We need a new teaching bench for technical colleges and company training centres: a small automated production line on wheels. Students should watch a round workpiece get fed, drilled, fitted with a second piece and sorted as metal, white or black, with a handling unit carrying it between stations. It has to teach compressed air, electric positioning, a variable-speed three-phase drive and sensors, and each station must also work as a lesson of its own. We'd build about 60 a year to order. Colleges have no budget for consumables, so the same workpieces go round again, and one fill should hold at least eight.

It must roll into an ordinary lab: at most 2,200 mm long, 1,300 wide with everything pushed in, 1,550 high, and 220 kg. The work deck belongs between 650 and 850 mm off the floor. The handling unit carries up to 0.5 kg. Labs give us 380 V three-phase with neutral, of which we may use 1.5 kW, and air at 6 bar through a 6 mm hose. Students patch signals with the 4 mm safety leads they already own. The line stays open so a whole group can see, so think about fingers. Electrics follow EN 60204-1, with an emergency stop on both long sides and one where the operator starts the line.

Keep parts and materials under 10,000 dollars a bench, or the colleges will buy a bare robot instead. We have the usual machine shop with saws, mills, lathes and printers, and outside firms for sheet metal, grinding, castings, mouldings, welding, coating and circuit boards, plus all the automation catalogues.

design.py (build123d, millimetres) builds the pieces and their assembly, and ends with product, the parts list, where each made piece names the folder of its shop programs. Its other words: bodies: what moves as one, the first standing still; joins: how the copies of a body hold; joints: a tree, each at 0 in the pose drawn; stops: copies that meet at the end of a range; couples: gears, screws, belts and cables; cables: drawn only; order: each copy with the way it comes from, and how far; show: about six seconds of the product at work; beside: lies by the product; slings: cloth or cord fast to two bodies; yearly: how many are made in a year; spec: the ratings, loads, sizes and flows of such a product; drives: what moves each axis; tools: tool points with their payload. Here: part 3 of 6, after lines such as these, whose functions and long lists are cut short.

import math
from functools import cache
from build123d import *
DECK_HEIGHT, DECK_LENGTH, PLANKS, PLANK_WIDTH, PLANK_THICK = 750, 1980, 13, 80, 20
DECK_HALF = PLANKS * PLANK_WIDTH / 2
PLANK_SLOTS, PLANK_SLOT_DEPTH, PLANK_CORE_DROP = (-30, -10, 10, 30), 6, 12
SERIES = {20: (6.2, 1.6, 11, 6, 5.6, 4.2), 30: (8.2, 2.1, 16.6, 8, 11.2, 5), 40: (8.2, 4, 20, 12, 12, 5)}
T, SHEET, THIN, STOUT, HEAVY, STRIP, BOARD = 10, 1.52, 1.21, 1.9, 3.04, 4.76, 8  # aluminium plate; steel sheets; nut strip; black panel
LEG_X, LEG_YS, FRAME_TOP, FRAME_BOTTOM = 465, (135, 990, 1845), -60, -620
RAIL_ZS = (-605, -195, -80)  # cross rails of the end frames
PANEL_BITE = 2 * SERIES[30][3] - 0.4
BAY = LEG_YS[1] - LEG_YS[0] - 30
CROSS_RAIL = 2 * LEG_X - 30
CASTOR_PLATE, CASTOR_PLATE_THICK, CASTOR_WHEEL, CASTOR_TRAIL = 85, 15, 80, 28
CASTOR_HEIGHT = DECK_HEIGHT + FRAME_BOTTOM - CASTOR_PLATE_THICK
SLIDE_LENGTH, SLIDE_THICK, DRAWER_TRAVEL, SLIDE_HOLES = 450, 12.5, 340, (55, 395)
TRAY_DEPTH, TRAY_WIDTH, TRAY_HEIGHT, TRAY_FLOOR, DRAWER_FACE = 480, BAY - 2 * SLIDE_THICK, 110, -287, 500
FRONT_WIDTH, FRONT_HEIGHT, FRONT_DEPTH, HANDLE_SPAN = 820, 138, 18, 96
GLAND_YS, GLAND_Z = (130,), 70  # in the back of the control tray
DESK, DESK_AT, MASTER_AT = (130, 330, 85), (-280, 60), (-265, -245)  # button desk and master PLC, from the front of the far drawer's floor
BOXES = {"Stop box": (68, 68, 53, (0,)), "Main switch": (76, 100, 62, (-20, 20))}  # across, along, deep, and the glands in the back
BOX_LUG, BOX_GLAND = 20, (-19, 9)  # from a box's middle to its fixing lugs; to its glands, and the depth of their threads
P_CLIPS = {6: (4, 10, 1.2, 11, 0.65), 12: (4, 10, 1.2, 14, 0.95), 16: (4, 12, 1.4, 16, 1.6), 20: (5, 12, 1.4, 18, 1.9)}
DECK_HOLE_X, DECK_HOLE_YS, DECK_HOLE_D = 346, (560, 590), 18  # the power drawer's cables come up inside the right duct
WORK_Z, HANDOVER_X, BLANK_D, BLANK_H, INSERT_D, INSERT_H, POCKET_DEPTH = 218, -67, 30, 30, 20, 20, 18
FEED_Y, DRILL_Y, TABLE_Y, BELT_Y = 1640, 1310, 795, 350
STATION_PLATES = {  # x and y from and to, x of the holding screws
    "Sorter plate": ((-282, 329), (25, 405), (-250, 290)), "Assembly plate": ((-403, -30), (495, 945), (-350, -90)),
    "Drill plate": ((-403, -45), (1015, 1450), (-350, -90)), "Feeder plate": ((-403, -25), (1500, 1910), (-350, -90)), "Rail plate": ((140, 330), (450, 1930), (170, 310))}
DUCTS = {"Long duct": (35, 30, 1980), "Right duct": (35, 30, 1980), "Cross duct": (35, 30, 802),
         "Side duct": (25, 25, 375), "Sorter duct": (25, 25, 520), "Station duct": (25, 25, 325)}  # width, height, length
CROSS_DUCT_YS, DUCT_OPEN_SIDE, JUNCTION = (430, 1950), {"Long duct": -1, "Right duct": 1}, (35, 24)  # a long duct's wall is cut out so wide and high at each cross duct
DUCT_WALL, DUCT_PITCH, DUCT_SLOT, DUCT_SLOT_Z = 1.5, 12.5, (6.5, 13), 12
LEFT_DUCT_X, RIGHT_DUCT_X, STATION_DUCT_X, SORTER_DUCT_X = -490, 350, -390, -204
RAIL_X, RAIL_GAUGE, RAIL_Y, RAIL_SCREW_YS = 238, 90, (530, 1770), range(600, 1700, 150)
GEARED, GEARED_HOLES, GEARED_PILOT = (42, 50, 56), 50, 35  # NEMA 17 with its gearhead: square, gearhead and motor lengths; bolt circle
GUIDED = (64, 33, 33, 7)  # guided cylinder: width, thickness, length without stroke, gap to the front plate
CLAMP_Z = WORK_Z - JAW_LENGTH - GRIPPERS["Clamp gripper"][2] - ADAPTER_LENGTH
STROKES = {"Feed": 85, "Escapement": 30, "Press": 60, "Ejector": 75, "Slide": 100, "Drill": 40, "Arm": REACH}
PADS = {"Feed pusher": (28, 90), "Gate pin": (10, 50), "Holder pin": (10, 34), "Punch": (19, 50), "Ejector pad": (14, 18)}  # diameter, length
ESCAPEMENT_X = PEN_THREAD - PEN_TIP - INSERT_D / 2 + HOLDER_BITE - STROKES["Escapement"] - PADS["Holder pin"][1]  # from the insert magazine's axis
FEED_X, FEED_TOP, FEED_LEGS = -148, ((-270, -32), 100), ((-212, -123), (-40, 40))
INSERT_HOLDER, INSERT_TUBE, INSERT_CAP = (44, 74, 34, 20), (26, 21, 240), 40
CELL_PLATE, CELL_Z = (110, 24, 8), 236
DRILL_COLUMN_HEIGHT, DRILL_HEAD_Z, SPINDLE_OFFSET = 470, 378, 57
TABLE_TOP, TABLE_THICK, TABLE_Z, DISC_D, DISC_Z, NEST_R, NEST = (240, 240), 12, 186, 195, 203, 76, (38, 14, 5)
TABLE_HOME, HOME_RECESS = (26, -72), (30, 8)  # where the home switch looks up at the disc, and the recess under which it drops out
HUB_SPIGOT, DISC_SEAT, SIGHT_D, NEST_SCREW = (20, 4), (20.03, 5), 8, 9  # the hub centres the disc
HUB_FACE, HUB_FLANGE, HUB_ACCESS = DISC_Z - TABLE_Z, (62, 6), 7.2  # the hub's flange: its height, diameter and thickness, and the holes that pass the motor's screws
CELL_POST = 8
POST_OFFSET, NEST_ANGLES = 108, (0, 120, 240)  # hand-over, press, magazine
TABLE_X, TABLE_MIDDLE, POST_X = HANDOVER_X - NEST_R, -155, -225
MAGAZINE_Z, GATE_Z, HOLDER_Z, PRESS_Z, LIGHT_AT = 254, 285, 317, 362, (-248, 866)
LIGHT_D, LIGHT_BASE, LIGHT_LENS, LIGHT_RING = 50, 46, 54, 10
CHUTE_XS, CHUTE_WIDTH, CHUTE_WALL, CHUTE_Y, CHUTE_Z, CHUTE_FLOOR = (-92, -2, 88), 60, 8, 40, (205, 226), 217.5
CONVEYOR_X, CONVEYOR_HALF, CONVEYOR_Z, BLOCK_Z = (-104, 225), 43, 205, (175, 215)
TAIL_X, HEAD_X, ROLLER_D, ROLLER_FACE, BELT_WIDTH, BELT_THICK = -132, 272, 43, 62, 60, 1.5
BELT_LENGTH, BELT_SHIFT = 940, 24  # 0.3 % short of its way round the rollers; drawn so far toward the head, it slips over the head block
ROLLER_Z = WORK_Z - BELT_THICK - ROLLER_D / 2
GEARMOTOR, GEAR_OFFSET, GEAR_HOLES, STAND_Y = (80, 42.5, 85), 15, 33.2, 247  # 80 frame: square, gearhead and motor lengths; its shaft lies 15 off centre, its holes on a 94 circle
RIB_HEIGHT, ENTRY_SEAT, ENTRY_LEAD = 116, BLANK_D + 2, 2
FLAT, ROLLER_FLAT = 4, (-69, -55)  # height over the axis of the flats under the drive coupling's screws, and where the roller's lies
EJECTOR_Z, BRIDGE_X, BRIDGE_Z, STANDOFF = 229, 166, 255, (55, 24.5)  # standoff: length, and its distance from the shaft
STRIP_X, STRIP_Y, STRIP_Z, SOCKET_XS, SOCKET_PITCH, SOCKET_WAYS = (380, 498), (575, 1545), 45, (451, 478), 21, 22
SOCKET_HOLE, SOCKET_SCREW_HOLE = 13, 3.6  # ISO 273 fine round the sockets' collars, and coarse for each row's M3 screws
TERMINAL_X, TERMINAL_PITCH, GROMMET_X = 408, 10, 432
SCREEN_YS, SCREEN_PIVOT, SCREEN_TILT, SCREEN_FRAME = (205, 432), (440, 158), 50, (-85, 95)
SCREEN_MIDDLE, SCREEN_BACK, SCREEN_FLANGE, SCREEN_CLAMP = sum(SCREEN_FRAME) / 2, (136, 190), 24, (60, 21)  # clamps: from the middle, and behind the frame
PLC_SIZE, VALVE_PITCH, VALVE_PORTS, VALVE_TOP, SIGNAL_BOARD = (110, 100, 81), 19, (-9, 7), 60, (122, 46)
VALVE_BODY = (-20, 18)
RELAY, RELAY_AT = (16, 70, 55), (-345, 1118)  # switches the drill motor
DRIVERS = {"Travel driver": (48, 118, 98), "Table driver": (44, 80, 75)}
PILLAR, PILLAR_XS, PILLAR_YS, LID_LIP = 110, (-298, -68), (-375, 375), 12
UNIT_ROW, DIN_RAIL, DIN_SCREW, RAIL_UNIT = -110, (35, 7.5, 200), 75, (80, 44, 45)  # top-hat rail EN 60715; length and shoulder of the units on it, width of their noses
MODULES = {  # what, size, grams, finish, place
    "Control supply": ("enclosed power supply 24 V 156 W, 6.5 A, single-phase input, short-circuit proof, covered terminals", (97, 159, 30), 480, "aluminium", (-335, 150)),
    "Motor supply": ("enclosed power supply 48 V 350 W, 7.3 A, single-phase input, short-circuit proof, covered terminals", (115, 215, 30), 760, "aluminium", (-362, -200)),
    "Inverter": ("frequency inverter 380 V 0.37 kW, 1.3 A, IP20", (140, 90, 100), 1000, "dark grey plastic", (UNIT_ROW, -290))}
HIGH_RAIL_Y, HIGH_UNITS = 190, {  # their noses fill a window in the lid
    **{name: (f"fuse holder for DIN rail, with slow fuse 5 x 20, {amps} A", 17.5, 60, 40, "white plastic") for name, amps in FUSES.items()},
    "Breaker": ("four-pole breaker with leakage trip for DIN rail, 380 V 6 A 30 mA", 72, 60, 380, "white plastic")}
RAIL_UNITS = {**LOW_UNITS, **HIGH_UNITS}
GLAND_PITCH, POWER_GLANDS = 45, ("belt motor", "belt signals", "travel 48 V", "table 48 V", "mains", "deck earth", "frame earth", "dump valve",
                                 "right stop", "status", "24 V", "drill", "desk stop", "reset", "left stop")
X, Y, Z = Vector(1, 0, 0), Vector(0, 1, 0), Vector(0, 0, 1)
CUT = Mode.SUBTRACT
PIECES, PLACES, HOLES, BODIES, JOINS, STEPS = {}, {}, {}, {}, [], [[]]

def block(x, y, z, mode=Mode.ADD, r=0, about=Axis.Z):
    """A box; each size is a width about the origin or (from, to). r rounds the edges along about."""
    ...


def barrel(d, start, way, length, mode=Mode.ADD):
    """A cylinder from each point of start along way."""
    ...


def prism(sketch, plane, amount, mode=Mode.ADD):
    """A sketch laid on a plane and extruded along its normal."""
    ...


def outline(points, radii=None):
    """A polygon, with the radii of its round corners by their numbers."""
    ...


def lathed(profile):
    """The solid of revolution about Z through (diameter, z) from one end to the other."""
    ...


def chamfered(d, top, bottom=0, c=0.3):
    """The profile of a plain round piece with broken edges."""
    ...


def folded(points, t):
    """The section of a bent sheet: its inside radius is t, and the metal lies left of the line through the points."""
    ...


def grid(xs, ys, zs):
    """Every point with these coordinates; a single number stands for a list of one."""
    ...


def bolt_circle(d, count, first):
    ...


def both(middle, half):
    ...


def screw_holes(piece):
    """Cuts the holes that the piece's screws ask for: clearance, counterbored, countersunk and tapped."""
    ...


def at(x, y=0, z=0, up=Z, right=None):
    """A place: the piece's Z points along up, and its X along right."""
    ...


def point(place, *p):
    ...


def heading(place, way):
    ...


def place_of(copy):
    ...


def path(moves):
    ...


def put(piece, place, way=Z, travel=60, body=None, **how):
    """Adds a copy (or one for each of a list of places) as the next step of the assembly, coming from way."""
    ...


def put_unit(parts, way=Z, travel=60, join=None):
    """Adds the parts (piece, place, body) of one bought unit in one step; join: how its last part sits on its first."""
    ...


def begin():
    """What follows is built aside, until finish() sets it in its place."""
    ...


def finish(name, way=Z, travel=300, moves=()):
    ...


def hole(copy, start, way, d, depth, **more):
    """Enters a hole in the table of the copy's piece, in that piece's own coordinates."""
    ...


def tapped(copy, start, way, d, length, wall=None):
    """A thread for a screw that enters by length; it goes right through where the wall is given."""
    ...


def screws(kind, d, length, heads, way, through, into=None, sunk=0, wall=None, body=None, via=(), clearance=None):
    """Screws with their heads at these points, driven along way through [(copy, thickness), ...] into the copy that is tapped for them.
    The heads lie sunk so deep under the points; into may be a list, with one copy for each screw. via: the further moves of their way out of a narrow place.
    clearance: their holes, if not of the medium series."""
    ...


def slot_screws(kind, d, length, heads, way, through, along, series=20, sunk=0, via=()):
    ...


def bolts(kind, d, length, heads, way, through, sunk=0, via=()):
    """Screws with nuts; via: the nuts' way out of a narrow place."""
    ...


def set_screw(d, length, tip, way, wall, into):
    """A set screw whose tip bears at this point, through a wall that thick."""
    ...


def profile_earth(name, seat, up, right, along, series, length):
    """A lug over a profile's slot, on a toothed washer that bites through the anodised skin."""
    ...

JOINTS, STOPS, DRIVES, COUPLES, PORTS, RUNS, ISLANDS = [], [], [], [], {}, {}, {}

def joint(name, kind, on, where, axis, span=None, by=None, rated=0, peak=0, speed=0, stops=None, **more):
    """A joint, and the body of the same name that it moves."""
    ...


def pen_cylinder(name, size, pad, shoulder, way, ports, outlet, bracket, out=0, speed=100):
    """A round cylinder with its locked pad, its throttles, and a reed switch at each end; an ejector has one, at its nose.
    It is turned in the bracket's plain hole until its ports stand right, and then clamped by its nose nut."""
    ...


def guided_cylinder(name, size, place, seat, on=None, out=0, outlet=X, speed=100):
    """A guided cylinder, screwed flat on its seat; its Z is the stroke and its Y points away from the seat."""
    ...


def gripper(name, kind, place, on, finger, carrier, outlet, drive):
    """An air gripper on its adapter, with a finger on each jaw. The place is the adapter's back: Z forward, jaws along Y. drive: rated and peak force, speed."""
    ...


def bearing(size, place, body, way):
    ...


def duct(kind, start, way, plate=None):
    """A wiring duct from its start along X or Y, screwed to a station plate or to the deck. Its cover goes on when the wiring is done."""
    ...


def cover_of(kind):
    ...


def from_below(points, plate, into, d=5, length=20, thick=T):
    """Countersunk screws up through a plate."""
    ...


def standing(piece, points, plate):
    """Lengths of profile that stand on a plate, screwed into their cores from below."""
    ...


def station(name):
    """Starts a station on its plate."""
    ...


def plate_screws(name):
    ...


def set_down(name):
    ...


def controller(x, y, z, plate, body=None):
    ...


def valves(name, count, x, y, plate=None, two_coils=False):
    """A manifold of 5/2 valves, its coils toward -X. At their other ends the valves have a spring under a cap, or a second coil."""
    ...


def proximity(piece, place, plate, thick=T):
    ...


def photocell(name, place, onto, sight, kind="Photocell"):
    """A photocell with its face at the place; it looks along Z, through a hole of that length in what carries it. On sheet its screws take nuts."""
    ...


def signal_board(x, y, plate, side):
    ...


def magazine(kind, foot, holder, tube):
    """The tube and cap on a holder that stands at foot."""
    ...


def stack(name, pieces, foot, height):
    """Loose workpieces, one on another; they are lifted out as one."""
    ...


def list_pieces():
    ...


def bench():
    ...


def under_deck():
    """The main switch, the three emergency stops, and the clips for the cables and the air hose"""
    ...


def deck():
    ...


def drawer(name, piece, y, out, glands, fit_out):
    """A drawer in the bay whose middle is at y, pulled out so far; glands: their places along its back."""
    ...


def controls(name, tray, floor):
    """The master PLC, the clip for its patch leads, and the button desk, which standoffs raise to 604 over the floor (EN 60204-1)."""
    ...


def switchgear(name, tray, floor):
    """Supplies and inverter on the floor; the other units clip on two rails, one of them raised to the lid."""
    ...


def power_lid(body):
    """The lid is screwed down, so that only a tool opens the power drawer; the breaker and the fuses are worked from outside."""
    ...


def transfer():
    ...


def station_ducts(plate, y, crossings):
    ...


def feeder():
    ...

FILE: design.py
def drilling():
    plate = station("Drill plate")
    station_ducts(plate, 1041, (1053, 1182))
    controller(-250, 1118, T, plate)
    signal_board(-120, 1118, plate, 1)
    relay = put("Drill relay", at(*RELAY_AT, T))
    screws("button", 4, 10, grid(RELAY_AT[0], both(RELAY_AT[1], RELAY[1] / 2 + 5), T + 3), -Z, [(relay, 3)], plate, wall=T)
    manifold = valves("drill", 3, -305, 1396, plate)
    last_port = point(place_of(manifold), 12, -3 * VALVE_PITCH / 2 - 24, 10)  # the end of the air line
    JOINS.append([put("Port plug", at(last_port, up=-Y), -Y, 20), manifold, "press"])
    spindle_x, face = HANDOVER_X - STROKES["Slide"], HANDOVER_X - 12
    rods = guided_cylinder("work slide", "Slide", at(face - T - GUIDED[3] - STROKES["Slide"], DRILL_Y, T + GUIDED[1] / 2, up=X, right=Y), plate, out=STROKES["Slide"], outlet=-Y)
    post = put("Slide post", at(HANDOVER_X, DRILL_Y, T + 4), X, body="work slide")
    screws("cap", 4, 25, grid(face + 24, both(DRILL_Y, 12), T + GUIDED[1] / 2), -X, [(post, 24)], rods, sunk=5)
    gripper("clamp", "Clamp gripper", at(HANDOVER_X, DRILL_Y, CLAMP_Z, right=-X), "work slide", "Clamp jaw", post, -X, (40, 48, 25))
    back_x = spindle_x - SPINDLE_OFFSET - GUIDED[1] / 2
    standing("Drill column", grid(back_x - T - 10, both(DRILL_Y, 45), T), plate)
    sight = at(back_x - T, DRILL_Y, CELL_Z, up=X)
    carrier = put("Cell plate", sight, X, 20)
    slot_screws("cap", 4, 12, [point(sight, x, 0, CELL_PLATE[2]) for x in (-45, 45)], -X, [(carrier, CELL_PLATE[2])], Z)
    photocell("clamp cell", sight, carrier, CELL_PLATE[2])
    back = put("Drill back", at(back_x - T, DRILL_Y, DRILL_HEAD_Z, up=X), X)
    slot_screws("cap", 4, 14, grid(back_x, both(DRILL_Y, 45), (DRILL_HEAD_Z + 15, DRILL_HEAD_Z + 85)), -X, [(back, T)], Z)
    rods = guided_cylinder("drill feed", "Drill", at(spindle_x - SPINDLE_OFFSET, DRILL_Y, DRILL_HEAD_Z + T + GUIDED[3], up=-Z, right=Y), back, outlet=-Y, speed=50)
    spindle = Vector(spindle_x, DRILL_Y, DRILL_HEAD_Z)
    begin()
    mount = put("Drill mount", at(spindle, up=-Z), body="drill feed")
    unit = put_unit([("Drill motor", at(spindle - Z * 35), "drill feed"), ("Drill motor shaft", at(spindle - Z * 35), "spindle")])
    set_screw(4, 6, spindle + Vector(14, 0, -24), -X, 7, mount)
    chuck = put("Chuck", at(spindle - Z * 45), -Z, 20, "spindle")  # the drill stops 2 short of the pocket's floor: the station mimes its work, and the blanks go round again
    set_screw(3, 8, spindle + Vector(1.5, 0, -49.5), -X, 10, chuck)
    finish("drill head", Y, 90)
    screws("cap", 4, 14, grid(spindle_x - SPINDLE_OFFSET, both(DRILL_Y, 12), DRILL_HEAD_Z - 12), Z, [(mount, 12)], rods, sunk=4)
    joint("spindle", "hinge", "drill feed", spindle, Z, None, unit, 0.05, 0.08, 3600)
    set_down("Drill plate")


def nest_at(angle, z):
    return Vector(TABLE_X, TABLE_Y, z) + X.rotate(Axis.Z, angle) * NEST_R


def onto_post(carrier, post, z):
    """Sets what was built aside on a plate onto its post."""
    finish(carrier.rpartition("-")[0].lower(), Z, 90)
    screws("flat", 5, 20, grid(both(POST_X, 20), place_of(post).position.Y, z + T), -Z, [(carrier, T)], post)


def insert_magazine(post):
    foot = nest_at(NEST_ANGLES[2], MAGAZINE_Z + T)
    begin()
    carrier = put("Magazine plate", at(foot - Z * T))
    holder = put("Insert holder", at(foot))
    from_below([foot + Vector(s * 16, s * 16, 0) for s in (-1, 1)], carrier, holder, 4, 20)
    begin()
    back = Vector(foot.X + ESCAPEMENT_X, foot.Y, 0)
    bracket = put("Escapement plate", at(back + Z * GATE_Z, up=X))
    pen_cylinder("gate", "Escapement", "Gate pin", back + Z * GATE_Z, X, -Y, -Z, bracket, STROKES["Escapement"])
    pen_cylinder("holder", "Escapement", "Holder pin", back + Z * HOLDER_Z, X, Z, -Y, bracket)
    finish("escapement", -X, 90)
    screws("cap", 4, 16, [back + Vector(0, s, MAGAZINE_Z + T / 2) for s in (-9, 9)], X, [(bracket, T)], carrier)
    onto_post(carrier, post, MAGAZINE_Z)
    heel = foot + Vector(-3, -INSERT_HOLDER[0] / 2 - 1, 0)
    bracket = put("Sensor bracket", at(heel))
    screws("button", 4, 16, [heel + Vector(0, y, CELL_POST) for y in (-16, -24)], -Z, [(bracket, CELL_POST)], carrier, wall=T)
    for name, z in (("empty cell", 35), ("low cell", 100)):
        photocell(name, at(heel + Vector(0, -CELL_POST, z), up=Y, right=Z), bracket, CELL_POST)
    for z in (GATE_Z, HOLDER_Z):
        hole(holder, Vector(foot.X - INSERT_HOLDER[0] / 2, foot.Y, z), X, 11, INSERT_HOLDER[0] / 2)
    magazine("Insert", foot, INSERT_HOLDER, INSERT_TUBE)


def press(post):
    """The punch only pushes the insert down onto the pocket's floor: the pair stays loose, so that it is parted by hand and goes round again."""
    foot = nest_at(NEST_ANGLES[1], PRESS_Z + T)
    begin()
    carrier = put("Press plate", at(foot - Z * T))
    pen_cylinder("press", "Press", "Punch", foot, -Z, X, -Y, carrier, speed=50)
    lamp = Vector(*LIGHT_AT, foot.Z)
    tiers = [lamp + Z * (LIGHT_BASE + k * (LIGHT_LENS + LIGHT_RING)) for k in range(4)]
    storeys = [part for colour, p in zip(("Green", "Amber", "Red"), tiers) for part in (("Light ring", at(p)), (f"{colour} lens", at(p + Z * LIGHT_RING)))]
    light = put_unit([("Light base", at(lamp)), *storeys, ("Light cap", at(tiers[3]))])
    screws("cap", 4, 20, [lamp + Vector(s, 0, -T) for s in (-15, 15)], Z, [(carrier, T)], light[0])
    hole(carrier, lamp, -Z, 8.5, T)
    onto_post(carrier, post, PRESS_Z)


def assembling():
    plate = station("Assembly plate")
    station_ducts(plate, 520, (533, 662))
    controller(-175, 597.5, T, plate)
    unit = put_unit([("Table driver", at(-328, 597.5, T)), ("Table driver plug", at(-328, 597.5, T))])
    screws("button", 4, 10, grid(-328, both(597.5, DRIVERS["Table driver"][1] / 2 + 5), T + 3), -Z, [(unit[0], 3)], plate, wall=T)
    valves("assembly", 3, -310, 800, plate)
    feet = grid(both(TABLE_MIDDLE, TABLE_TOP[0] / 2 - 10), both(TABLE_Y, TABLE_TOP[1] / 2 - 10), T)
    legs = standing("Table leg", feet, plate)
    begin()
    centre = Vector(TABLE_X, TABLE_Y, TABLE_Z)
    face = at(centre - Z * TABLE_THICK)
    top = put("Table top", face)
    outer, inner = bearing(6804, at(centre - Z * 7), (None, "table"), Z)
    hub = put("Table hub", at(centre), body="table")  # pressed in while an anvil backs the inner ring through the motor's opening
    JOINS.extend([[outer, top, "press"], [inner, hub, "press"]])
    motor = put_unit([("Table motor", face), ("Table motor shaft", face, "table")], -Z)
    heads = [centre + p for p in bolt_circle(GEARED_HOLES, 4, 45)]
    for p in heads:
        hole(hub, p + Z * HUB_FACE, -Z, HUB_ACCESS, HUB_FLANGE[1])
    screws("flat", 3, 16, heads, -Z, [(top, TABLE_THICK)], motor[0], wall=5, via=[Z * HUB_FACE])
    set_screw(4, 8, centre + Vector(3.5, 0, 6), -X, 11.5, hub)
    anvil = put("Anvil", at(nest_at(120, TABLE_Z)))
    screws("flat", 5, 20, [nest_at(120, TABLE_Z - TABLE_THICK)], Z, [(top, TABLE_THICK)], anvil)
    proximity("Home switch", at(centre + Vector(TABLE_HOME) - Y * 8, right=Y), top, TABLE_THICK)
    photocell("nest cell", at(nest_at(0, TABLE_Z - TABLE_THICK), right=Y), top, TABLE_THICK)  # sees a blank in the nest at the hand-over
    disc = put("Disc", at(TABLE_X, TABLE_Y, DISC_Z), body="table")
    screws("flat", 4, 16, [Vector(TABLE_X, TABLE_Y, DISC_Z + T) + X.rotate(Axis.Z, a) * 20 for a in (60, 240)], -Z, [(disc, T)], hub, wall=HUB_FLANGE[1])
    for angle in NEST_ANGLES:
        seat = at(nest_at(angle, DISC_Z + T), right=Y.rotate(Axis.Z, angle))
        hole(disc, seat.position, -Z, SIGHT_D, T)
        screws("flat", 3, 10, [point(seat, x, 0, NEST[2]) for x in both(0, NEST_SCREW)], -Z, [(put("Nest", seat, body="table"), NEST[2])], disc, wall=T)
    joint("table", "hinge", "frame", centre, Z, None, motor, 2.5, 4, 120)
    posts = [put(name, at(POST_X, y, TABLE_Z)) for name, y in zip(("Magazine post", "Press post"), both(TABLE_Y, POST_OFFSET))]
    for post in posts:
        from_below(grid(both(POST_X, 20), place_of(post).position.Y, TABLE_Z), top, post, 5, 20, TABLE_THICK)
    finish("rotary table")
    screws("flat", 5, 20, [p + Z * (TABLE_Z - T) for p in feet], -Z, [(top, TABLE_THICK)], legs)
    insert_magazine(posts[0])
    press(posts[1])
    set_down("Assembly plate")


def onto_rails(blocks, ys, end, inward):
    for copy, y in zip(blocks, ys):
        slot_screws("cap", 4, 14, grid([end + inward * s for s in (10, 25)], y, CONVEYOR_Z - 20), Z, [(copy, 10)], X)


def conveyor(ys):
    """The endless belt goes on from the side before the tail is built: then the tail roller goes through it, and the tail blocks over the axle's ends.
    To change it, the conveyor is lifted off its legs, and the tail blocks and that roller come out again. Gives the four end blocks."""
    begin()
    put("Conveyor rail", [at(CONVEYOR_X[0], y, CONVEYOR_Z, up=X) for y in ys])
    put("Belt bed", at(sum(CONVEYOR_X) / 2, BELT_Y, CONVEYOR_Z - 3), X, 340)
    begin()
    head, heads, tails = put("Head roller", at(HEAD_X, BELT_Y, ROLLER_Z, up=Y), body="head roller"), [], []
    for side, y, piece in zip((-1, 1), ys, ("Head block front", "Head block rear")):
        outer, inner = bearing(6000, at(HEAD_X, y - side * 10, ROLLER_Z, up=Y * side), (None, "head roller"), Y * side)
        heads.append(put(piece, at(HEAD_X, y + 10, ROLLER_Z, up=-Y), Y * side, 70))
        JOINS.extend([[outer, heads[-1], "press"], [inner, head, "press"]])
    finish("head end", X, 80)
    onto_rails(heads, ys, CONVEYOR_X[1], -1)
    belt = put("Conveyor belt", at(TAIL_X, BELT_Y, ROLLER_Z), **path([X * BELT_SHIFT, -Y * 130]))
    begin()
    axis = at(TAIL_X, BELT_Y, ROLLER_Z, up=Y)
    tail, axle = put("Tail roller", axis, body="tail roller"), put("Tail axle", axis, Y, 120)
    seats = [at(TAIL_X, BELT_Y + side * (ROLLER_FACE / 2 - 8), ROLLER_Z, up=Y * side) for side in (-1, 1)]
    for seat in seats:
        outer, inner = bearing(6000, seat, ("tail roller", None), heading(seat, Z))
        JOINS.extend([[outer, tail, "press"], [inner, axle, "press"]])
    finish("tail end", -Y, 130)
    for side, y, seat in zip((-1, 1), ys, seats):
        put("Axle shim", seat * Pos(0, 0, 8), Y * side, 30)
        tails.append(put("Tail block", at(TAIL_X, y + 10, ROLLER_Z, up=-Y), Y * side, 70))
    onto_rails(tails, ys, CONVEYOR_X[0], 1)
    for side, y, holder in zip((-1, 1), ys, tails):
        screws("cap", 4, 50, grid(TAIL_X - 44, y, ROLLER_Z), X, [(holder, 39)])
        tapped(axle, Vector(TAIL_X - 5, y, ROLLER_Z), X, 4, 10, 10)
        for s in (19, 37):  # two screws lock the tension screw
            tapped(holder, Vector(TAIL_X - s, y - 10, ROLLER_Z), Y, 4, 20, 20)
            screws("button", 4, 10, grid(TAIL_X - s, y + side * 12, ROLLER_Z), Y * -side, [])
    joint("tail roller", "hinge", "frame", (TAIL_X, BELT_Y, ROLLER_Z), Y)
    joint("head roller", "hinge", "frame", (HEAD_X, BELT_Y, ROLLER_Z), Y, None, ["Gearmotor-1", "Gearmotor shaft-1"], 2.5, 3.3, 340)
    COUPLES.append({"follows": "tail roller", "drive": "head roller", "between": [tail, head], "belt": belt})
    finish("conveyor")
    return [*tails, *heads]

def sorter():
    plate = station("Sorter plate")
    duct("Side duct", Vector(SORTER_DUCT_X, 25, T), Y, plate)
    for y in (101, 271):
        duct("Sorter duct", Vector(SORTER_DUCT_X + 13, y, T), X, plate)
    controller(-133, 178, T, plate)
    valves("sorter", 3, -250, 295, plate)
    ys, leg_xs = both(BELT_Y, CONVEYOR_HALF), (CONVEYOR_X[0] - 10, CONVEYOR_X[1] + 10)
    legs = standing("Conveyor leg", grid(leg_xs, ys, T), plate)
    blocks = conveyor(ys)
    screws("cap", 5, 40, grid(leg_xs, ys, BLOCK_Z[1]), -Z, [(blocks, BLOCK_Z[1] - BLOCK_Z[0])], legs, sunk=10)
    guide = put("Entry guide", at(RAIL_X, BELT_Y, BLOCK_Z[1]))
    screws("flat", 4, 16, [Vector(x, y, BLOCK_Z[1] + 11) for x, y in ((291, ys[0]), (291, ys[1]), (250, ys[1]))], -Z, [(guide, 11)], [blocks[2], blocks[3], blocks[3]])
    photocell("entry cell", at(RAIL_X, ys[0] - 10, 222.5, up=Y), guide, CONVEYOR_HALF)
    hole(guide, Vector(RAIL_X, ys[1] + 10, 222.5), -Y, 4, CONVEYOR_HALF)  # the beam leaves an empty seat here
    begin()
    bridge = put("Sensor bridge", at(BRIDGE_X, BELT_Y, BLOCK_Z[1]))
    probe = at(BRIDGE_X, BELT_Y - 36, 236, up=Y)
    hole(bridge, probe.position, Y, 12.3, SHEET)
    photocell("colour cell", at(BRIDGE_X, BELT_Y + 36, 224.5, up=-Y, right=Z), bridge, SHEET, "Colour cell")  # tells white work from black
    put_unit([(part, probe * Pos(0, 0, 3)) for part in ("Metal sensor", "Metal sensor tail")], -Y, 30)
    put("Sensor nut", probe * Pos(0, 0, SHEET), Y, 16)
    put("Sensor nut", probe * Pos(0, 0, -6), -Y, 40)
    finish("sensor bridge")
    slot_screws("button", 4, 6, grid(both(BRIDGE_X, 15.5), ys, BLOCK_Z[1] + SHEET), -Z, [(bridge, SHEET)], X)
    for k, x in enumerate(CHUTE_XS):
        begin()
        shoulder = Vector(x, ys[1] + 10 + T, EJECTOR_Z)
        bracket = put("Ejector bracket", at(shoulder, up=-Y))
        pen_cylinder(f"ejector {k + 1}", "Ejector", "Ejector pad", shoulder, -Y, Z, -X, bracket, speed=150)
        finish(f"ejector {k + 1}", Y, 40)
        slot_screws("cap", 4, 14, grid(both(x, 5.5), shoulder.Y, CONVEYOR_Z), -Y, [(bracket, T)], X)
        begin()
        post = put("Chute post", at(x, CHUTE_Y + T, T, up=-Y))
        chute = put("Chute", at(x, CHUTE_Y, CHUTE_Z[0]))
        corner = put("Corner bracket", at(x, CHUTE_Y + T, CHUTE_Z[0]), Y)
        screws("cap", 4, 8, grid(x, CHUTE_Y + T + 3, CHUTE_Z[0] - 19), -Y, [(corner, 3)], post)
        screws("cap", 4, 8, grid(x, CHUTE_Y + T + 19, CHUTE_Z[0] - 3), Z, [(corner, 3)], chute)
        finish(f"chute {k + 1}", Z, 260)
        from_below(grid(both(x, 18), CHUTE_Y + T / 2, T), plate, post, 4, 20)
        slot_screws("flat", 4, 8, grid(x, ys[0], CHUTE_FLOOR), -Z, [(chute, CHUTE_FLOOR - BLOCK_Z[1])], X)
    couplings = {put("Coupling", at(HEAD_X, ys[0] - 40, ROLLER_Z, up=Y, right=-X), -Y, 30, "head roller"): (FLAT, FLAT)}
    begin()
    foot = put("Stand foot", at(HEAD_X, STAND_Y, T))
    stand = put("Motor stand", at(HEAD_X, STAND_Y + T, ROLLER_Z, up=-Y))
    from_below(grid(both(HEAD_X, 26), STAND_Y + T / 2, 2 * T), foot, stand)
    rib = put("Stand rib", at(HEAD_X - T / 2, STAND_Y, 2 * T, up=X))
    from_below(grid(HEAD_X, (STAND_Y - 12, STAND_Y - 42), 2 * T), foot, rib)
    screws("flat", 5, 20, grid(HEAD_X, STAND_Y + T, RIB_HEIGHT - 5), -Y, [(stand, T)], rib)
    finish("motor stand")
    screws("button", 5, 16, grid(both(HEAD_X, 31), STAND_Y - 40, 2 * T), -Z, [(foot, T)], plate, wall=T)
    face = at(HEAD_X, STAND_Y, ROLLER_Z, up=Y, right=-X)
    unit = put_unit([("Gearmotor", face), ("Gearmotor shaft", face, "head roller"), ("Gearmotor end cap", face)], -Y)
    screws("cap", 5, 60, grid(both(HEAD_X, GEAR_HOLES), STAND_Y - GEARMOTOR[1] - 8, both(ROLLER_Z - GEAR_OFFSET, GEAR_HOLES)), Y, [(unit[0], GEARMOTOR[1] + 8)], stand, wall=T)
    flange, xs = ys[1] + 10 + STANDOFF[0], both(HEAD_X, STANDOFF[1])
    for x in xs:
        tapped(blocks[3], Vector(x, ys[1] + 10, ROLLER_Z), -Y, 4, 6)
    posts = put("Standoff", [at(x, ys[1] + 10, ROLLER_Z, up=Y) for x in xs], Y, 20)
    couplings[put("Encoder coupling", at(HEAD_X, flange - 32, ROLLER_Z, up=Y, right=-X), Y, 40, "head roller")] = (5, 3)
    begin()
    carrier = put("Encoder plate", at(HEAD_X, flange, ROLLER_Z, up=Y))
    unit = put_unit([("Encoder", at(HEAD_X, flange + 6, ROLLER_Z, up=Y)), ("Encoder shaft", at(HEAD_X, flange + 6, ROLLER_Z, up=Y), "head roller")], Y)
    screws("flat", 3, 10, [point(place_of(carrier), p) for p in bolt_circle(30, 3, 90)], Y, [(carrier, 6)], unit[0])
    finish("encoder", Y, 40)
    screws("flat", 4, 12, grid(xs, flange + 6, ROLLER_Z), -Y, [(carrier, 6)], posts)
    for coupling, shafts in couplings.items():
        for z, radius in zip((5, 21), shafts):
            set_screw(4, 6, point(place_of(coupling), 0, radius, z), -Z, 12.5 - radius, coupling)
    set_down("Sorter plate")


def socket_at(row, k):
    return Vector(SOCKET_XS[row], sum(STRIP_Y) / 2 + (k - SOCKET_WAYS + 0.5) * SOCKET_PITCH, STRIP_Z)


PLUGS = ["YRRYB-BRY-BBBBBBGBBB-BBBBBR", "RRRBRYBBBBBBGBBBBBGBBBBGBB"]  # by row, from the near end: black, red, yellow, green


def deck_ducts():
    duct("Long duct", Vector(LEFT_DUCT_X, 0, 0), Y)
    right = duct("Right duct", Vector(RIGHT_DUCT_X, 0, 0), Y)
    for y in CROSS_DUCT_YS:
        duct("Cross duct", Vector(LEFT_DUCT_X + 19.5, y, 0), X)
    for p in grid(DECK_HOLE_X, DECK_HOLE_YS, 0):
        hole(right, p + Z * DUCT_WALL, -Z, DECK_HOLE_D, DUCT_WALL)
        hole("Cable plank-1", p, -Z, DECK_HOLE_D, PLANK_THICK)
        JOINS.append([put("Deck bush", at(p + Z * DUCT_WALL)), right, "press"])
    profile_earth("deck earth", Vector(430, 497.5, 0), Z, -X, Y, 20, 6)  # the deck's own earth; the nut strips join its planks


def wiring_side():
    middle = Vector(sum(STRIP_X) / 2, sum(STRIP_Y) / 2, 0)
    blocks = put("Strip end", [at(middle.X, y, 0) for y in (STRIP_Y[0] + 9, STRIP_Y[1] - 9)])
    for copy in blocks:
        slot_screws("cap", 4, 14, grid((410, 470), place_of(copy).position.Y, STRIP_Z - SHEET), -Z, [(copy, STRIP_Z - SHEET)], Y, sunk=STRIP_Z - SHEET - 10)
    begin()
    housing = put("Strip housing", at(middle + Z * STRIP_Z))
    row = put("Terminal row", at(TERMINAL_X, middle.Y, STRIP_Z))
    bolts("cap", 3, 10, grid(TERMINAL_X, both(middle.Y, 455), STRIP_Z + 12), -Z, [(row, 12), (housing, SHEET)], sunk=7)
    for k, half in ((k, half) for k in (0, 1) for half in (0, SOCKET_WAYS)):
        sockets = put("Socket row", at(socket_at(k, half) - Z * SHEET), -Z)
        screws("button", 3, 8, [socket_at(k, half + n) for n in (1.5, SOCKET_WAYS - 2.5)], -Z, [(housing, SHEET)], sockets, clearance=SOCKET_SCREW_HOLE)
        for n in range(SOCKET_WAYS):
            hole(housing, socket_at(k, half + n), -Z, SOCKET_HOLE, SHEET)
    eyes = [Vector(GROMMET_X, socket_at(0, n).Y, STRIP_Z) for n in range(2 * SOCKET_WAYS)]  # each passes two terminals' wires down to their sockets
    for p in eyes:
        hole(housing, p, -Z, 8, SHEET)
    put("Grommet", [at(p) for p in eyes], Z, 20)
    finish("terminal strip")
    for copy in blocks:
        screws("button", 4, 8, grid((392, 486), place_of(copy).position.Y, STRIP_Z), -Z, [(housing, SHEET)], copy)
    for colour in ("Black", "Red", "Yellow", "Green"):
        spots = [(k, n) for k, text in enumerate(PLUGS) for n, letter in enumerate(text) if letter == colour[0]]
        plugs = put(f"{colour} plug", [at(socket_at(k, n) + Z * 2) for k, n in spots], Z, 20)
        JOINS.extend([plug, f"Socket row-{2 * k + 1 + n // SOCKET_WAYS}", "press"] for plug, (k, n) in zip(plugs, spots))
    unit = put_unit([("Power terminals", at(410, 295, 0)), ("Terminal cover", at(410, 295, 0))], join="snap")
    slot_screws("button", 4, 8, grid(410, both(295, 56), 4), -Z, [(unit[0], 4)], Y)
    stands = []
    for y, side in zip(SCREEN_YS, (1, -1)):
        stands.append(put("Screen stand", at(SCREEN_PIVOT[0], y, 0, right=X * side)))
        slot_screws("button", 4, 8, grid(both(SCREEN_PIVOT[0], 10), y + side * 18, HEAVY), -Z, [(stands[-1], HEAVY)], Y)
    tilt = math.radians(SCREEN_TILT)
    facing, upward = Vector(math.sin(tilt), 0, math.cos(tilt)), Vector(-math.cos(tilt), 0, math.sin(tilt))
    place = at(Vector(SCREEN_PIVOT[0], sum(SCREEN_YS) / 2, SCREEN_PIVOT[1]) + facing * SCREEN_FLANGE / 2, up=facing, right=upward)
    begin()
    frame = put("Screen frame", place)
    place *= Pos(SCREEN_MIDDLE, 0, 0)
    unit = put_unit([(part, place) for part in ("Touch screen", "Screen glass", "Screen plug")], facing)
    for side, y in ((side, y) for side in (-1, 1) for y in both(0, SCREEN_CLAMP[0])):
        hook = place * Pos(side * SCREEN_BACK[0] / 2, y, -SCREEN_CLAMP[1]) * Rot(0, 0, 90 - 90 * side)
        clamp = put("Screen clamp", hook, heading(hook, X), 12)
        JOINS.append([clamp, unit[0], "clamp"])
        screws("cap", 4, 25, [point(hook, 6, 0, SCREEN_CLAMP[1] - SHEET - 25)], facing, [])
    finish("screen")
    for stand, y, side in zip(stands, SCREEN_YS, (1, -1)):
        bolts("button", 5, 10, grid(SCREEN_PIVOT[0], y, SCREEN_PIVOT[1]), Y * side, [(stand, HEAVY), (frame, SHEET)], via=[Y * side * 7, facing * -130, Z * 400])
    ISLANDS["screen"] = place
    regulator = at(LEG_X + 15, LEG_YS[1], -400)
    PORTS["supply"] = [point(regulator, 24, y, 0) for y in (36, -36)]
    unit = put_unit([("Air regulator", regulator), ("Filter bowl", regulator)], X)
    slot_screws("cap", 4, 10, [point(regulator, 3, 0, z) for z in (-100, 75)], -X, [(unit[0], 3)], Z, 30)
    put("Mains plug", at(-260, 800, 30 - DECK_HEIGHT, up=Y), -X, 500)


def close_and_fill():
    for copy, (kind, start, way) in RUNS.items():
        JOINS.append([put(cover_of(kind), at(start, right=way), Z, 8), copy, "snap"])
    stack("blanks", [f"{kind} blank" for kind in ("Metal", "Metal", "White", "White", "Black", "Black", "White")], Vector(FEED_X, FEED_Y, WORK_Z), BLANK_H)
    stack("offered blank", ["White blank"], Vector(HANDOVER_X, FEED_Y, WORK_Z), BLANK_H)
    stack("inserts", ["White insert"] * 8, nest_at(240, GATE_Z + PADS["Gate pin"][0] / 2), INSERT_H)
    sorted_at = Vector(CHUTE_XS[0], 215, CHUTE_FLOOR)
    blank = put("Black blank", at(sorted_at))
    JOINS.extend([[blank, "Chute-1", "rests"], [put("Black insert", at(sorted_at + Z * (BLANK_H - POCKET_DEPTH))), blank, "rests"]])


list_pieces()
bench()
under_deck()
drawer("near drawer", "Power tray", LEG_YS[0] + 15 + BAY / 2, 0, [GLAND_PITCH * (k - (len(POWER_GLANDS) - 1) / 2) for k in range(len(POWER_GLANDS))], switchgear)
power_lid("near drawer")
drawer("far drawer", "Drawer tray", LEG_YS[1] + 15 + BAY / 2, DRAWER_TRAVEL, GLAND_YS, controls)
deck()
deck_ducts()
transfer()
feeder()
drilling()
assembling()
sorter()
wiring_side()
close_and_fill()


# ---------------------------------------------------------------- Bench
def t_slots(series, cells=1):
    """The section of a T-slot profile, so many cells wide."""
    opening, lip, wide, deep, floor, core = SERIES[series]
    half = [(opening / 2, 0.5), (opening / 2, -lip), (wide / 2, -lip), (wide / 2, (wide - floor) / 2 - deep), (floor / 2, -deep)]
    slot = [*((-x, y + series / 2) for x, y in half), *((x, y + series / 2) for x, y in half[::-1])]
    middles = [series * (k - (cells - 1) / 2) for k in range(cells)]
    with BuildSketch() as section:
        RectangleRounded(series * cells, series, 1.5)
        with Locations(*(Location((x, 0), turn) for x in middles for turn in (0, 180)), Location((middles[0], 0), 90), Location((middles[-1], 0), -90)):
            Polygon(*slot, align=None, mode=CUT)
        with Locations(*((x, 0) for x in middles)):
            Circle(core / 2, mode=CUT)
        if series > 20:
            with GridLocations(series / 2 + wide / 2, series / 2 + wide / 2, 2, 2):
                RectangleRounded((series - wide) / 2 - 3, (series - wide) / 2 - 3, 1, mode=CUT)
    return section.sketch


def profile(name, series, length, cells=1):
    with BuildPart() as bar:
        extrude(t_slots(series, cells), length)
        screw_holes(name)
    return bar.part


def slab(name, x, y, z, r=0):
    """A plain block with its screw holes."""
    with BuildPart() as piece:
        block(x, y, z, r=r)
        screw_holes(name)
    return piece.part


def turned(name, outside, inside=None):
    """A round piece from its profile and that of its bore, with its screw holes."""
    with BuildPart() as piece:
        add(lathed(outside))
        if inside:
            add(lathed(inside), mode=CUT)
        screw_holes(name)
    return piece.part


def bored(d, top, bottom=0):
    """The profile of a plain bore."""
    return [(d, top), (d, bottom)]


def make_corner_leg():
    return profile("Corner leg", 30, FRAME_TOP - FRAME_BOTTOM)


def make_middle_leg():
    return profile("Middle leg", 30, FRAME_TOP - FRAME_BOTTOM - 30)


def make_cross_rail():
    return profile("Cross rail", 30, CROSS_RAIL)


def make_foot_rail():
    return profile("Foot rail", 30, LEG_YS[2] - LEG_YS[0] - 30)


def make_deck_side_rail():
    return profile("Deck side rail", 40, DECK_LENGTH - 80)


def make_deck_end_rail():
    return profile("Deck end rail", 40, 2 * DECK_HALF)


def make_deck_cross_rail():
    return profile("Deck cross rail", 40, 2 * LEG_X - 40)


def plank(name):
    opening, lip, wide, *_, core = SERIES[20]
    half, roof, floor = PLANK_WIDTH / 2, -PLANK_SLOT_DEPTH - 1.2, 1.2 - PLANK_THICK
    with BuildPart() as board:
        with BuildSketch():
            Polygon((-half, -PLANK_THICK), (half, -PLANK_THICK), (half, -1), (half - 1, 0), (1 - half, 0), (-half, -1), align=None)
            with Locations(*((x, 0) for x in PLANK_SLOTS)):
                Rectangle(opening, 2 * lip, mode=CUT)
                with Locations((0, -(lip + PLANK_SLOT_DEPTH) / 2)):
                    Rectangle(wide, PLANK_SLOT_DEPTH - lip, mode=CUT)
            for x in (-20, 0, 20):  # chambers
                Polygon((x - 6.8, floor), (x + 6.8, floor), (x + 6.8, roof), (x + 3.4, roof), (x + 3.4, -1.2), (x - 3.4, -1.2), (x - 3.4, roof), (x - 6.8, roof), align=None, mode=CUT)
            with Locations((-36.1, (roof + floor) / 2), (36.1, (roof + floor) / 2)):
                Rectangle(5.4, roof - floor, mode=CUT)
            with Locations(*((x, -PLANK_CORE_DROP) for x in PLANK_SLOTS[::3])):
                Circle(core / 2 + 2)
                Circle(core / 2, mode=CUT)
        extrude(amount=DECK_LENGTH)
        screw_holes(name)
    return board.part


def make_deck_plank():
    return plank("Deck plank")


def make_cable_plank():
    return plank("Cable plank")


def make_nut_strip():
    return slab("Nut strip", 2 * DECK_HALF - 40, 15, (0, STRIP))


def make_end_trim():
    return slab("End trim", 2 * DECK_HALF, PLANK_THICK, (0, SHEET))


def panel(name, width, height):
    """A black panel for an opening of this size; it reaches into the slots all round."""
    return slab(name, width + PANEL_BITE, (0, height + PANEL_BITE), (0, BOARD))


def make_end_panel():
    return panel("End panel", CROSS_RAIL, RAIL_ZS[1] - RAIL_ZS[0] - 30)


def make_top_panel():
    return panel("Top panel", CROSS_RAIL, RAIL_ZS[2] - RAIL_ZS[1] - 30)


def make_castor_plate():
    with BuildPart() as plate:
        far = CASTOR_PLATE - 15
        extrude(outline([(-15, -15), (far, -15), (far, 22), (22, far), (-15, far)]), CASTOR_PLATE_THICK)
        screw_holes("Castor plate")
    return plate.part


def make_castor_fork():
    axle = Vector(-CASTOR_TRAIL, 0, CASTOR_WHEEL / 2 - CASTOR_HEIGHT)
    with BuildPart() as fork:
        add(lathed([(12, 14), (12, 0), (22, 0), (22, -7), (54, -9), (58, -13), (58, -22)]))
        cheek = outline([(26, -20), (-38, -20), (axle.X - 14, axle.Z - 12), (axle.X + 12, axle.Z - 12)], {2: 9, 3: 9})
        prism(cheek, Plane.XZ.offset(-20), 40)
        block((-60, 40), 34, (-24, -100), CUT)
        barrel(10, axle - Y * 23, Y, 46)
        prism(outline([(-30, -14), (-30, -22), (-66, -33), (-86, -35), (-86, -31), (-68, -26)]), Plane.XZ.offset(-17), 34)  # brake pedal
    return fork.part


def make_castor_wheel():
    with BuildPart() as wheel:
        with BuildSketch(Plane((-CASTOR_TRAIL, 0, CASTOR_WHEEL / 2 - CASTOR_HEIGHT), X, -Y)) as tyre:
            Circle(CASTOR_WHEEL / 2)
        extrude(amount=16, both=True)
        fillet(wheel.edges().filter_by(GeomType.CIRCLE), 5)
        barrel(10.1, tyre.workplanes[0].origin - Y * 16, Y, 32, CUT)
    return wheel.part


# ---------------------------------------------------------------- Drawers
def make_slide_outer_rail():
    with BuildPart() as rail:
        block((-2, SLIDE_LENGTH), 35, (0, 11))
        block((0, SLIDE_LENGTH), 31, (1.5, 9.1), CUT)
        block((0, SLIDE_LENGTH), 24, (9, 11), CUT)
        block((DRAWER_TRAVEL + 10, DRAWER_TRAVEL + 13), 8, (1, 8))  # stop
        screw_holes("Slide outer rail")
    return rail.part


def make_slide_inner_rail():
    with BuildPart() as rail:
        block((0, SLIDE_LENGTH), 30.8, (4, 9))
        block((0, SLIDE_LENGTH), 23, (9, SLIDE_THICK))
        block((10, SLIDE_LENGTH), 19, (4, 9), CUT)
        block((SLIDE_LENGTH - 45, SLIDE_LENGTH - 5), (4.5, 8.5), (5, 9), r=1.5)  # lever that lifts the lock-out latch
        barrel(9, grid(SLIDE_HOLES, 0, 0), Z, SLIDE_THICK, CUT)
        screw_holes("Slide inner rail")
    return rail.part


def pan(length, width, height, t):
    """Adds a sheet with four edges bent up, open at its corners; its floor's underside is z = 0."""
    for span, run, plane in ((length, width, Plane.XZ), (width, length, Plane.YZ)):
        prism(folded([(-span / 2, height), (-span / 2, 0), (span / 2, 0), (span / 2, height)], t), plane.offset(3 * t - run / 2), run - 6 * t)


def make_drawer_tray():
    with BuildPart() as tray:
        pan(TRAY_DEPTH, TRAY_WIDTH, TRAY_HEIGHT, THIN)
        screw_holes("Drawer tray")
    return tray.part


def make_power_tray():
    with BuildPart() as tray:
        pan(TRAY_DEPTH, TRAY_WIDTH, PILLAR + THIN, THIN)
        screw_holes("Power tray")
    return tray.part


def make_power_lid():
    back, front = -TRAY_DEPTH - 2, SHEET - FRONT_DEPTH - 0.5  # one lip hangs behind the tray, the other closes up to the drawer front's rim
    with BuildPart() as lid:
        prism(folded([(back, -LID_LIP), (back, 0), (front, 0), (front, LID_LIP + 2)], SHEET), Plane.XZ.offset(-TRAY_WIDTH / 2), TRAY_WIDTH)
        block(both(UNIT_ROW, RAIL_UNIT[2] / 2 + 0.4), both(HIGH_RAIL_Y, sum(size[1] for size in HIGH_UNITS.values()) / 2 + 0.4), 10, CUT, r=0.5)
        screw_holes("Power lid")
    return lid.part


def make_din_rail():
    width, height, length = DIN_RAIL
    half = [(13.5, 0), (13.5, height - 1), (width / 2, height - 1), (width / 2, height), (12.5, height), (12.5, 1)]
    with BuildPart() as rail:
        prism(outline([*half, *((-y, z) for y, z in half[::-1])]), Plane.YZ.offset(-length / 2), length)
        screw_holes("DIN rail")
    return rail.part


def make_rail_unit(name):
    """A bought unit that clips on the top-hat rail, with its terminals in both ends."""
    (_, pitch, height, *_), (length, shoulder, nose) = RAIL_UNITS[name], RAIL_UNIT
    width, edge = pitch - 0.1, DIN_RAIL[0] / 2 + 0.05
    with BuildPart() as unit:
        block(width, length, (0, shoulder))
        block(width, nose, (shoulder, height))
        for s in (-1, 1):
            block(width, (s * (edge - 1), s * (edge + 2.2)), (0, 12), CUT)
            claw = [(edge, 12), (edge, -1.05), (edge - 0.55, -1.05), (edge + 0.3, -3.5), (edge + 1.2, -3.5), (edge + 1.2, 12)]
            prism(outline([(s * y, z) for y, z in claw][::s]), Plane.YZ.offset(-width / 2), width)
        if name in HIGH_UNITS:
            block(width - 6, (-4, 4), (height, height + (12 if name == "Breaker" else 4)), r=1)  # lever, or the fuse carrier's grip
    return unit.part


def make_wall_box(name):
    across, along, deep, _ = BOXES[name]
    with BuildPart() as box:
        for z, inset in (((0, deep / 2), 0), ((deep / 2, deep / 2 + 0.6), 1.2), ((deep / 2 + 0.6, deep), 0)):  # base, seam and lid
            block(across - inset, along - inset, z, r=5)
        block(both(BOX_LUG, 7), along + 30, (0, 4), r=3)
        screw_holes(name)
    return box.part


def make_stop_box_head():
    return turned("Stop box head", [(16, 92), (32, 90), (40, 84), (40, 73), (20, 73), (20, 64), (29.5, 64), (29.5, BOXES["Stop box"][2])])


def make_main_switch_knob():
    face = BOXES["Main switch"][2]
    with BuildPart() as knob:
        barrel(50, (0, 0, face), Z, 10)
        block(12, 50, (face + 10, face + 28), r=4)
        barrel(7, (-6, 15, face + 19), X, 12, CUT)  # for the padlock
    return knob.part


def make_p_clip(size):
    d, width, band, reach, _ = P_CLIPS[size]
    with BuildPart() as clip:
        barrel(size + 2 * band, (0, -width / 2, size / 2 + band), Y, width)
        block((0, reach + d + 1), width, (0, 2 * band))
        barrel(size, (0, -width / 2, size / 2 + band), Y, width, CUT)
        screw_holes(f"P-clip {size}")
    return clip.part


def make_deck_bush():
    end = -DUCT_WALL - PLANK_THICK - 0.5
    return turned("Deck bush", [(21, 1.2), (21, 0), (DECK_HOLE_D + 0.06, 0), (DECK_HOLE_D + 0.06, end + 1), (DECK_HOLE_D - 1, end)], bored(15, 1.2, end))


def make_cable_gland():
    with BuildPart() as gland:
        add(lathed([(13, 24), (19, 20), (19, 8), (16, 8), (16, -8)]))
        with BuildSketch():
            RegularPolygon(11, 6, major_radius=False)
        extrude(amount=5)
        barrel(9, (0, 0, -8), Z, 32, CUT)
    return gland.part


def make_gland_nut():
    return make_nut(16, 22, 5)


def make_drawer_front():
    with BuildPart() as front:
        pan(FRONT_WIDTH, FRONT_HEIGHT, FRONT_DEPTH, SHEET)
        screw_holes("Drawer front")
    return front.part


def make_handle():
    with BuildPart() as handle:
        with BuildLine() as bow:
            FilletPolyline((-HANDLE_SPAN / 2, 0, 0), (-HANDLE_SPAN / 2, 0, 30), (HANDLE_SPAN / 2, 0, 30), (HANDLE_SPAN / 2, 0, 0), radius=12)
        with BuildSketch(Plane((-HANDLE_SPAN / 2, 0, 0))):
            Circle(5)
        sweep(path=bow.line)
        screw_holes("Handle")
    return handle.part


def hat(width, height, brim, t):
    """The section of a hat, by its outside width and height."""
    inner = width / 2 - t
    return folded([(-width / 2 - brim, 0), (-inner, 0), (-inner, height - t), (inner, height - t), (inner, 0), (width / 2 + brim, 0)], t)


def make_button_desk():
    with BuildPart() as desk:
        prism(hat(DESK[0], DESK[2], 20, SHEET), Plane.XZ.offset(-DESK[1] / 2), DESK[1])
        screw_holes("Button desk")
    return desk.part


def make_push_button():
    return turned("Push button", [(20, 10), (22, 9), (22, 7), (27, 7), (29, 5), (29, 0), (22, 0), (22, -12), (20, -12), (20, -42)])


def make_button_nut():
    return turned("Button nut", chamfered(29, 6), bored(22, 6))


def make_module(name):
    """A bought unit on the power drawer's floor, with a terminal step at each end."""
    width, length, height = MODULES[name][1]
    with BuildPart() as unit:
        block(width, length, (0, 0.6 * height), r=2)
        block(width, length - 36, (0, height), r=2)
        block(width - 16, 20, (height - 1, height), CUT)
        screw_holes(name)
    return unit.part


def make_plc():
    width, depth, height = PLC_SIZE
    with BuildPart() as plc:
        block(width, depth, (0, height), r=2)
        for s in (-1, 1):
            block((s * (width / 2 - 12), s * width / 2), (s * (depth / 2 - 12), s * depth / 2), (6, height), CUT)
            block(width - 30, (s * (depth / 2 - 12), s * depth / 2), (3, height - 12), CUT)  # the wires rise here to the terminals
            block(width, (s * 24, s * 24.6), (height - 0.6, height), CUT)  # seams of the terminal flaps
            block(width - 30, (s * (depth / 2 - 0.6), s * depth / 2), both(height - 6, 0.3), CUT)
        add([Solid.make_box(3, 3, 16, Plane((x - 1.5, s * (depth / 2 - 12) - 1.5, z))) for x in range(-35, 36, 7) for s in (-1, 1) for z in (14, 48)], mode=CUT)  # two rows of vents
        screw_holes("PLC")
    return plc.part


# ---------------------------------------------------------------- Deck fittings
def station_plate(name):
    (x0, x1), (y0, y1), _ = STATION_PLATES[name]
    with BuildPart() as plate:
        block(x1 - x0, y1 - y0, (0, T))
        with BuildSketch():
            with Locations(*((p.X - (x0 + x1) / 2, p.Y - (y0 + y1) / 2) for p in plate_screws(name))):
                SlotOverall(30, 5)
        extrude(amount=T, mode=CUT)
        screw_holes(name)
    return plate.part


def make_rail_plate():
    return station_plate("Rail plate")


def make_feeder_plate():
    return station_plate("Feeder plate")


def make_drill_plate():
    return station_plate("Drill plate")


def make_assembly_plate():
    return station_plate("Assembly plate")


def make_sorter_plate():
    return station_plate("Sorter plate")


def duct_slots(kind):
    return [DUCT_PITCH * (k + 0.8) for k in range(int(DUCTS[kind][2] / DUCT_PITCH - 0.2))]


def make_duct(kind):
    width, height, length = DUCTS[kind]
    outer, inner, top = width / 2, width / 2 - DUCT_WALL, height - DUCT_WALL
    half = [(outer, 0), (outer, top), (inner - 0.5, top), (inner - 0.5, top - 1.5), (inner, top - 1.5), (inner, DUCT_WALL)]
    with BuildPart() as channel:
        prism(outline([*half, *((-y, z) for y, z in half[::-1])]), Plane.YZ, length)
        screw_holes(kind)
        with BuildSketch(mode=Mode.PRIVATE) as slot:
            SlotOverall(DUCT_SLOT[1], DUCT_SLOT[0], rotation=90)
        punch = Solid.extrude(Plane.XZ.offset(-width) * slot.face(), -Y * 2 * width)
        for x in CROSS_DUCT_YS if kind in DUCT_OPEN_SIDE else ():
            block(both(x, JUNCTION[0] / 2), (0, DUCT_OPEN_SIDE[kind] * width), (DUCT_WALL, JUNCTION[1]), CUT)
        add([punch.moved(Pos(x, 0, DUCT_SLOT_Z)) for x in duct_slots(kind)], mode=CUT, clean=False)
    return channel.part


def make_duct_cover(kind):
    width, height, length = DUCTS[kind]
    leg, top = width / 2 - DUCT_WALL - 0.55, height - DUCT_WALL
    half = [(width / 2, height), (width / 2, top), (leg, top), (leg, top - 1.55), (leg + 0.5, top - 1.55), (leg - 0.2, top - 4), (leg - 1, top - 4), (leg - 1, top)]
    with BuildPart() as cover:
        prism(outline([*half, *((-y, z) for y, z in half[::-1])]), Plane.YZ, length)
    return cover.part


def valve_ys(count):
    return [VALVE_PITCH * (k - (count - 1) / 2) for k in range(count)]


def make_valves(count):
    half = count * VALVE_PITCH / 2 + 12
    with BuildPart() as island:
        block(44, 2 * half, (0, 20))
        for y in valve_ys(count):
            block(VALVE_BODY, both(y, 9), (20, 50), r=1.5, about=Axis.X)
        tops = grid(VALVE_PORTS, valve_ys(count), 50)
        barrel(10, tops, Z, VALVE_TOP - 50)
        barrel(4, [p + Z for p in tops], Z, VALVE_TOP, CUT)
        barrel(12, grid((-12, 12), -half - 12, 10), Y, 2 * half + 24)  # a silencer and an air port at each end
        barrel(6, (12, -half - 12, 10), Y, 2 * half + 24, CUT)
        barrel(3.2, grid((-8, 6), -half, 24), Y, 2 * half, CUT)  # the valves' own fixing holes
        screw_holes(f"Valves {count}")
    return island.part


def make_valve_coils(count):
    with BuildPart() as coils:
        block((-33, VALVE_BODY[0]), count * VALVE_PITCH - 1, (21, 49))
        for y in valve_ys(count):
            block((-58, -34.5), both(y, 8.5), (22, 48), r=2, about=Axis.X)  # a gap parts the coil from the pilot valve
            block((-56, -36), both(y, 7.5), (48, 66), r=1.5)  # plug
        barrel(12, grid(-33, valve_ys(count), 35), -X, 31)  # the armature's tube and its nut
    return coils.part


def make_valve_caps(count):
    return slab("Valve caps", (VALVE_BODY[1], 27), count * VALVE_PITCH - 1, (21, 49), r=2)


def make_driver(name):
    width, length, height = DRIVERS[name]
    with BuildPart() as driver:
        block(width, length, (0, height), r=1.5)
        block(24, length + 20, (0, 3))
        for z in range(8, height - 4, 9):
            block((width / 2 - 14, width / 2), length, (z, z + 5), CUT)  # fins
        screw_holes(name)
    return driver.part

def make_driver_plug(name):
    width, length, height = DRIVERS[name]
    with BuildPart() as plug:
        block((4 - width / 2, 19 - width / 2), length - 16, (height, height + 16))
        barrel(3, grid(11.5 - width / 2, range(14 - length // 2, length // 2 - 11, 5), height + 10), Z, 6, CUT)
    return plug.part


def make_signal_board():
    with BuildPart() as board:
        block(*SIGNAL_BOARD, (0, 1.6))
        barrel(3.2, [h["at"] for h in HOLES["Signal board"]], -Z, 1.6, CUT)
    return board.part


def make_board_spacer():
    return turned("Board spacer", bored(6, 6))


def make_strip_end():
    return slab("Strip end", STRIP_X[1] - STRIP_X[0] - 8, 18, (0, STRIP_Z - SHEET))


def make_strip_housing():
    half, length = (STRIP_X[1] - STRIP_X[0]) / 2, STRIP_Y[1] - STRIP_Y[0]
    with BuildPart() as housing:
        prism(folded([(half, 1 - STRIP_Z), (half, 0), (-half, 0), (-half, 1 - STRIP_Z)], SHEET), Plane.XZ.offset(-length / 2), length)
        screw_holes("Strip housing")
    return housing.part


def make_terminal_row():
    with BuildPart() as row:
        block(28, 930, (0, 12))
        block(3, 890, (12, 24))
        prism(outline([(-13, 22), (13, 22), (13, 27), (9, 27), (7, 25), (-7, 25), (-9, 27), (-13, 27)]), Plane.XZ.offset(-445), 890)  # cover
        screw_holes("Terminal row")
        add([Solid.make_box(26, 2, 10, Plane((-13, y - 1, 12))) for y in range(-440, 441, TERMINAL_PITCH)], clean=False)  # barriers
    return row.part


def make_socket_row():
    ys = [SOCKET_PITCH * k for k in range(SOCKET_WAYS)]
    with BuildPart() as row:
        block(18, (-10, ys[-1] + 10), (-14, 0))
        barrel(12, grid(0, ys, 0), Z, SHEET + 2)
        barrel(4, grid(0, ys, -11), Z, 15, CUT)
        screw_holes("Socket row")
    return row.part


def make_grommet():
    return turned("Grommet", [(10, 1.8), (12, 0.8), (12, 0), (8, 0), (8, -SHEET), (12, -SHEET), (12, -SHEET - 0.8), (10, -SHEET - 1.8)], bored(5, 1.8, -SHEET - 1.8))


def make_plug():
    return turned("Plug", [(6, 38), (9, 30), (11, 28), (11, 0), (4, 0), (4, -11), (3, -12)])


def make_power_terminals():
    with BuildPart() as terminals:
        block(40, 124, (0, 4))
        block(40, 100, (0, 32))
        for y in range(-40, 41, 16):
            block(40, both(y, 6.5), (18, 32), CUT)
        for s in (-1, 1):
            block(40, (s * 49.4, s * 50), (24, 27), CUT)  # the cover's barbs catch here
        screw_holes("Power terminals")
    return terminals.part


def make_terminal_cover():
    half = [(51.3, 34), (51.3, 24.5), (50.1, 24.5), (49.5, 26.95), (50.05, 26.95), (50.05, 32)]
    with BuildPart() as cover:
        prism(outline([*half, *((-y, z) for y, z in half[::-1])]), Plane.YZ.offset(-20), 40)
    return cover.part
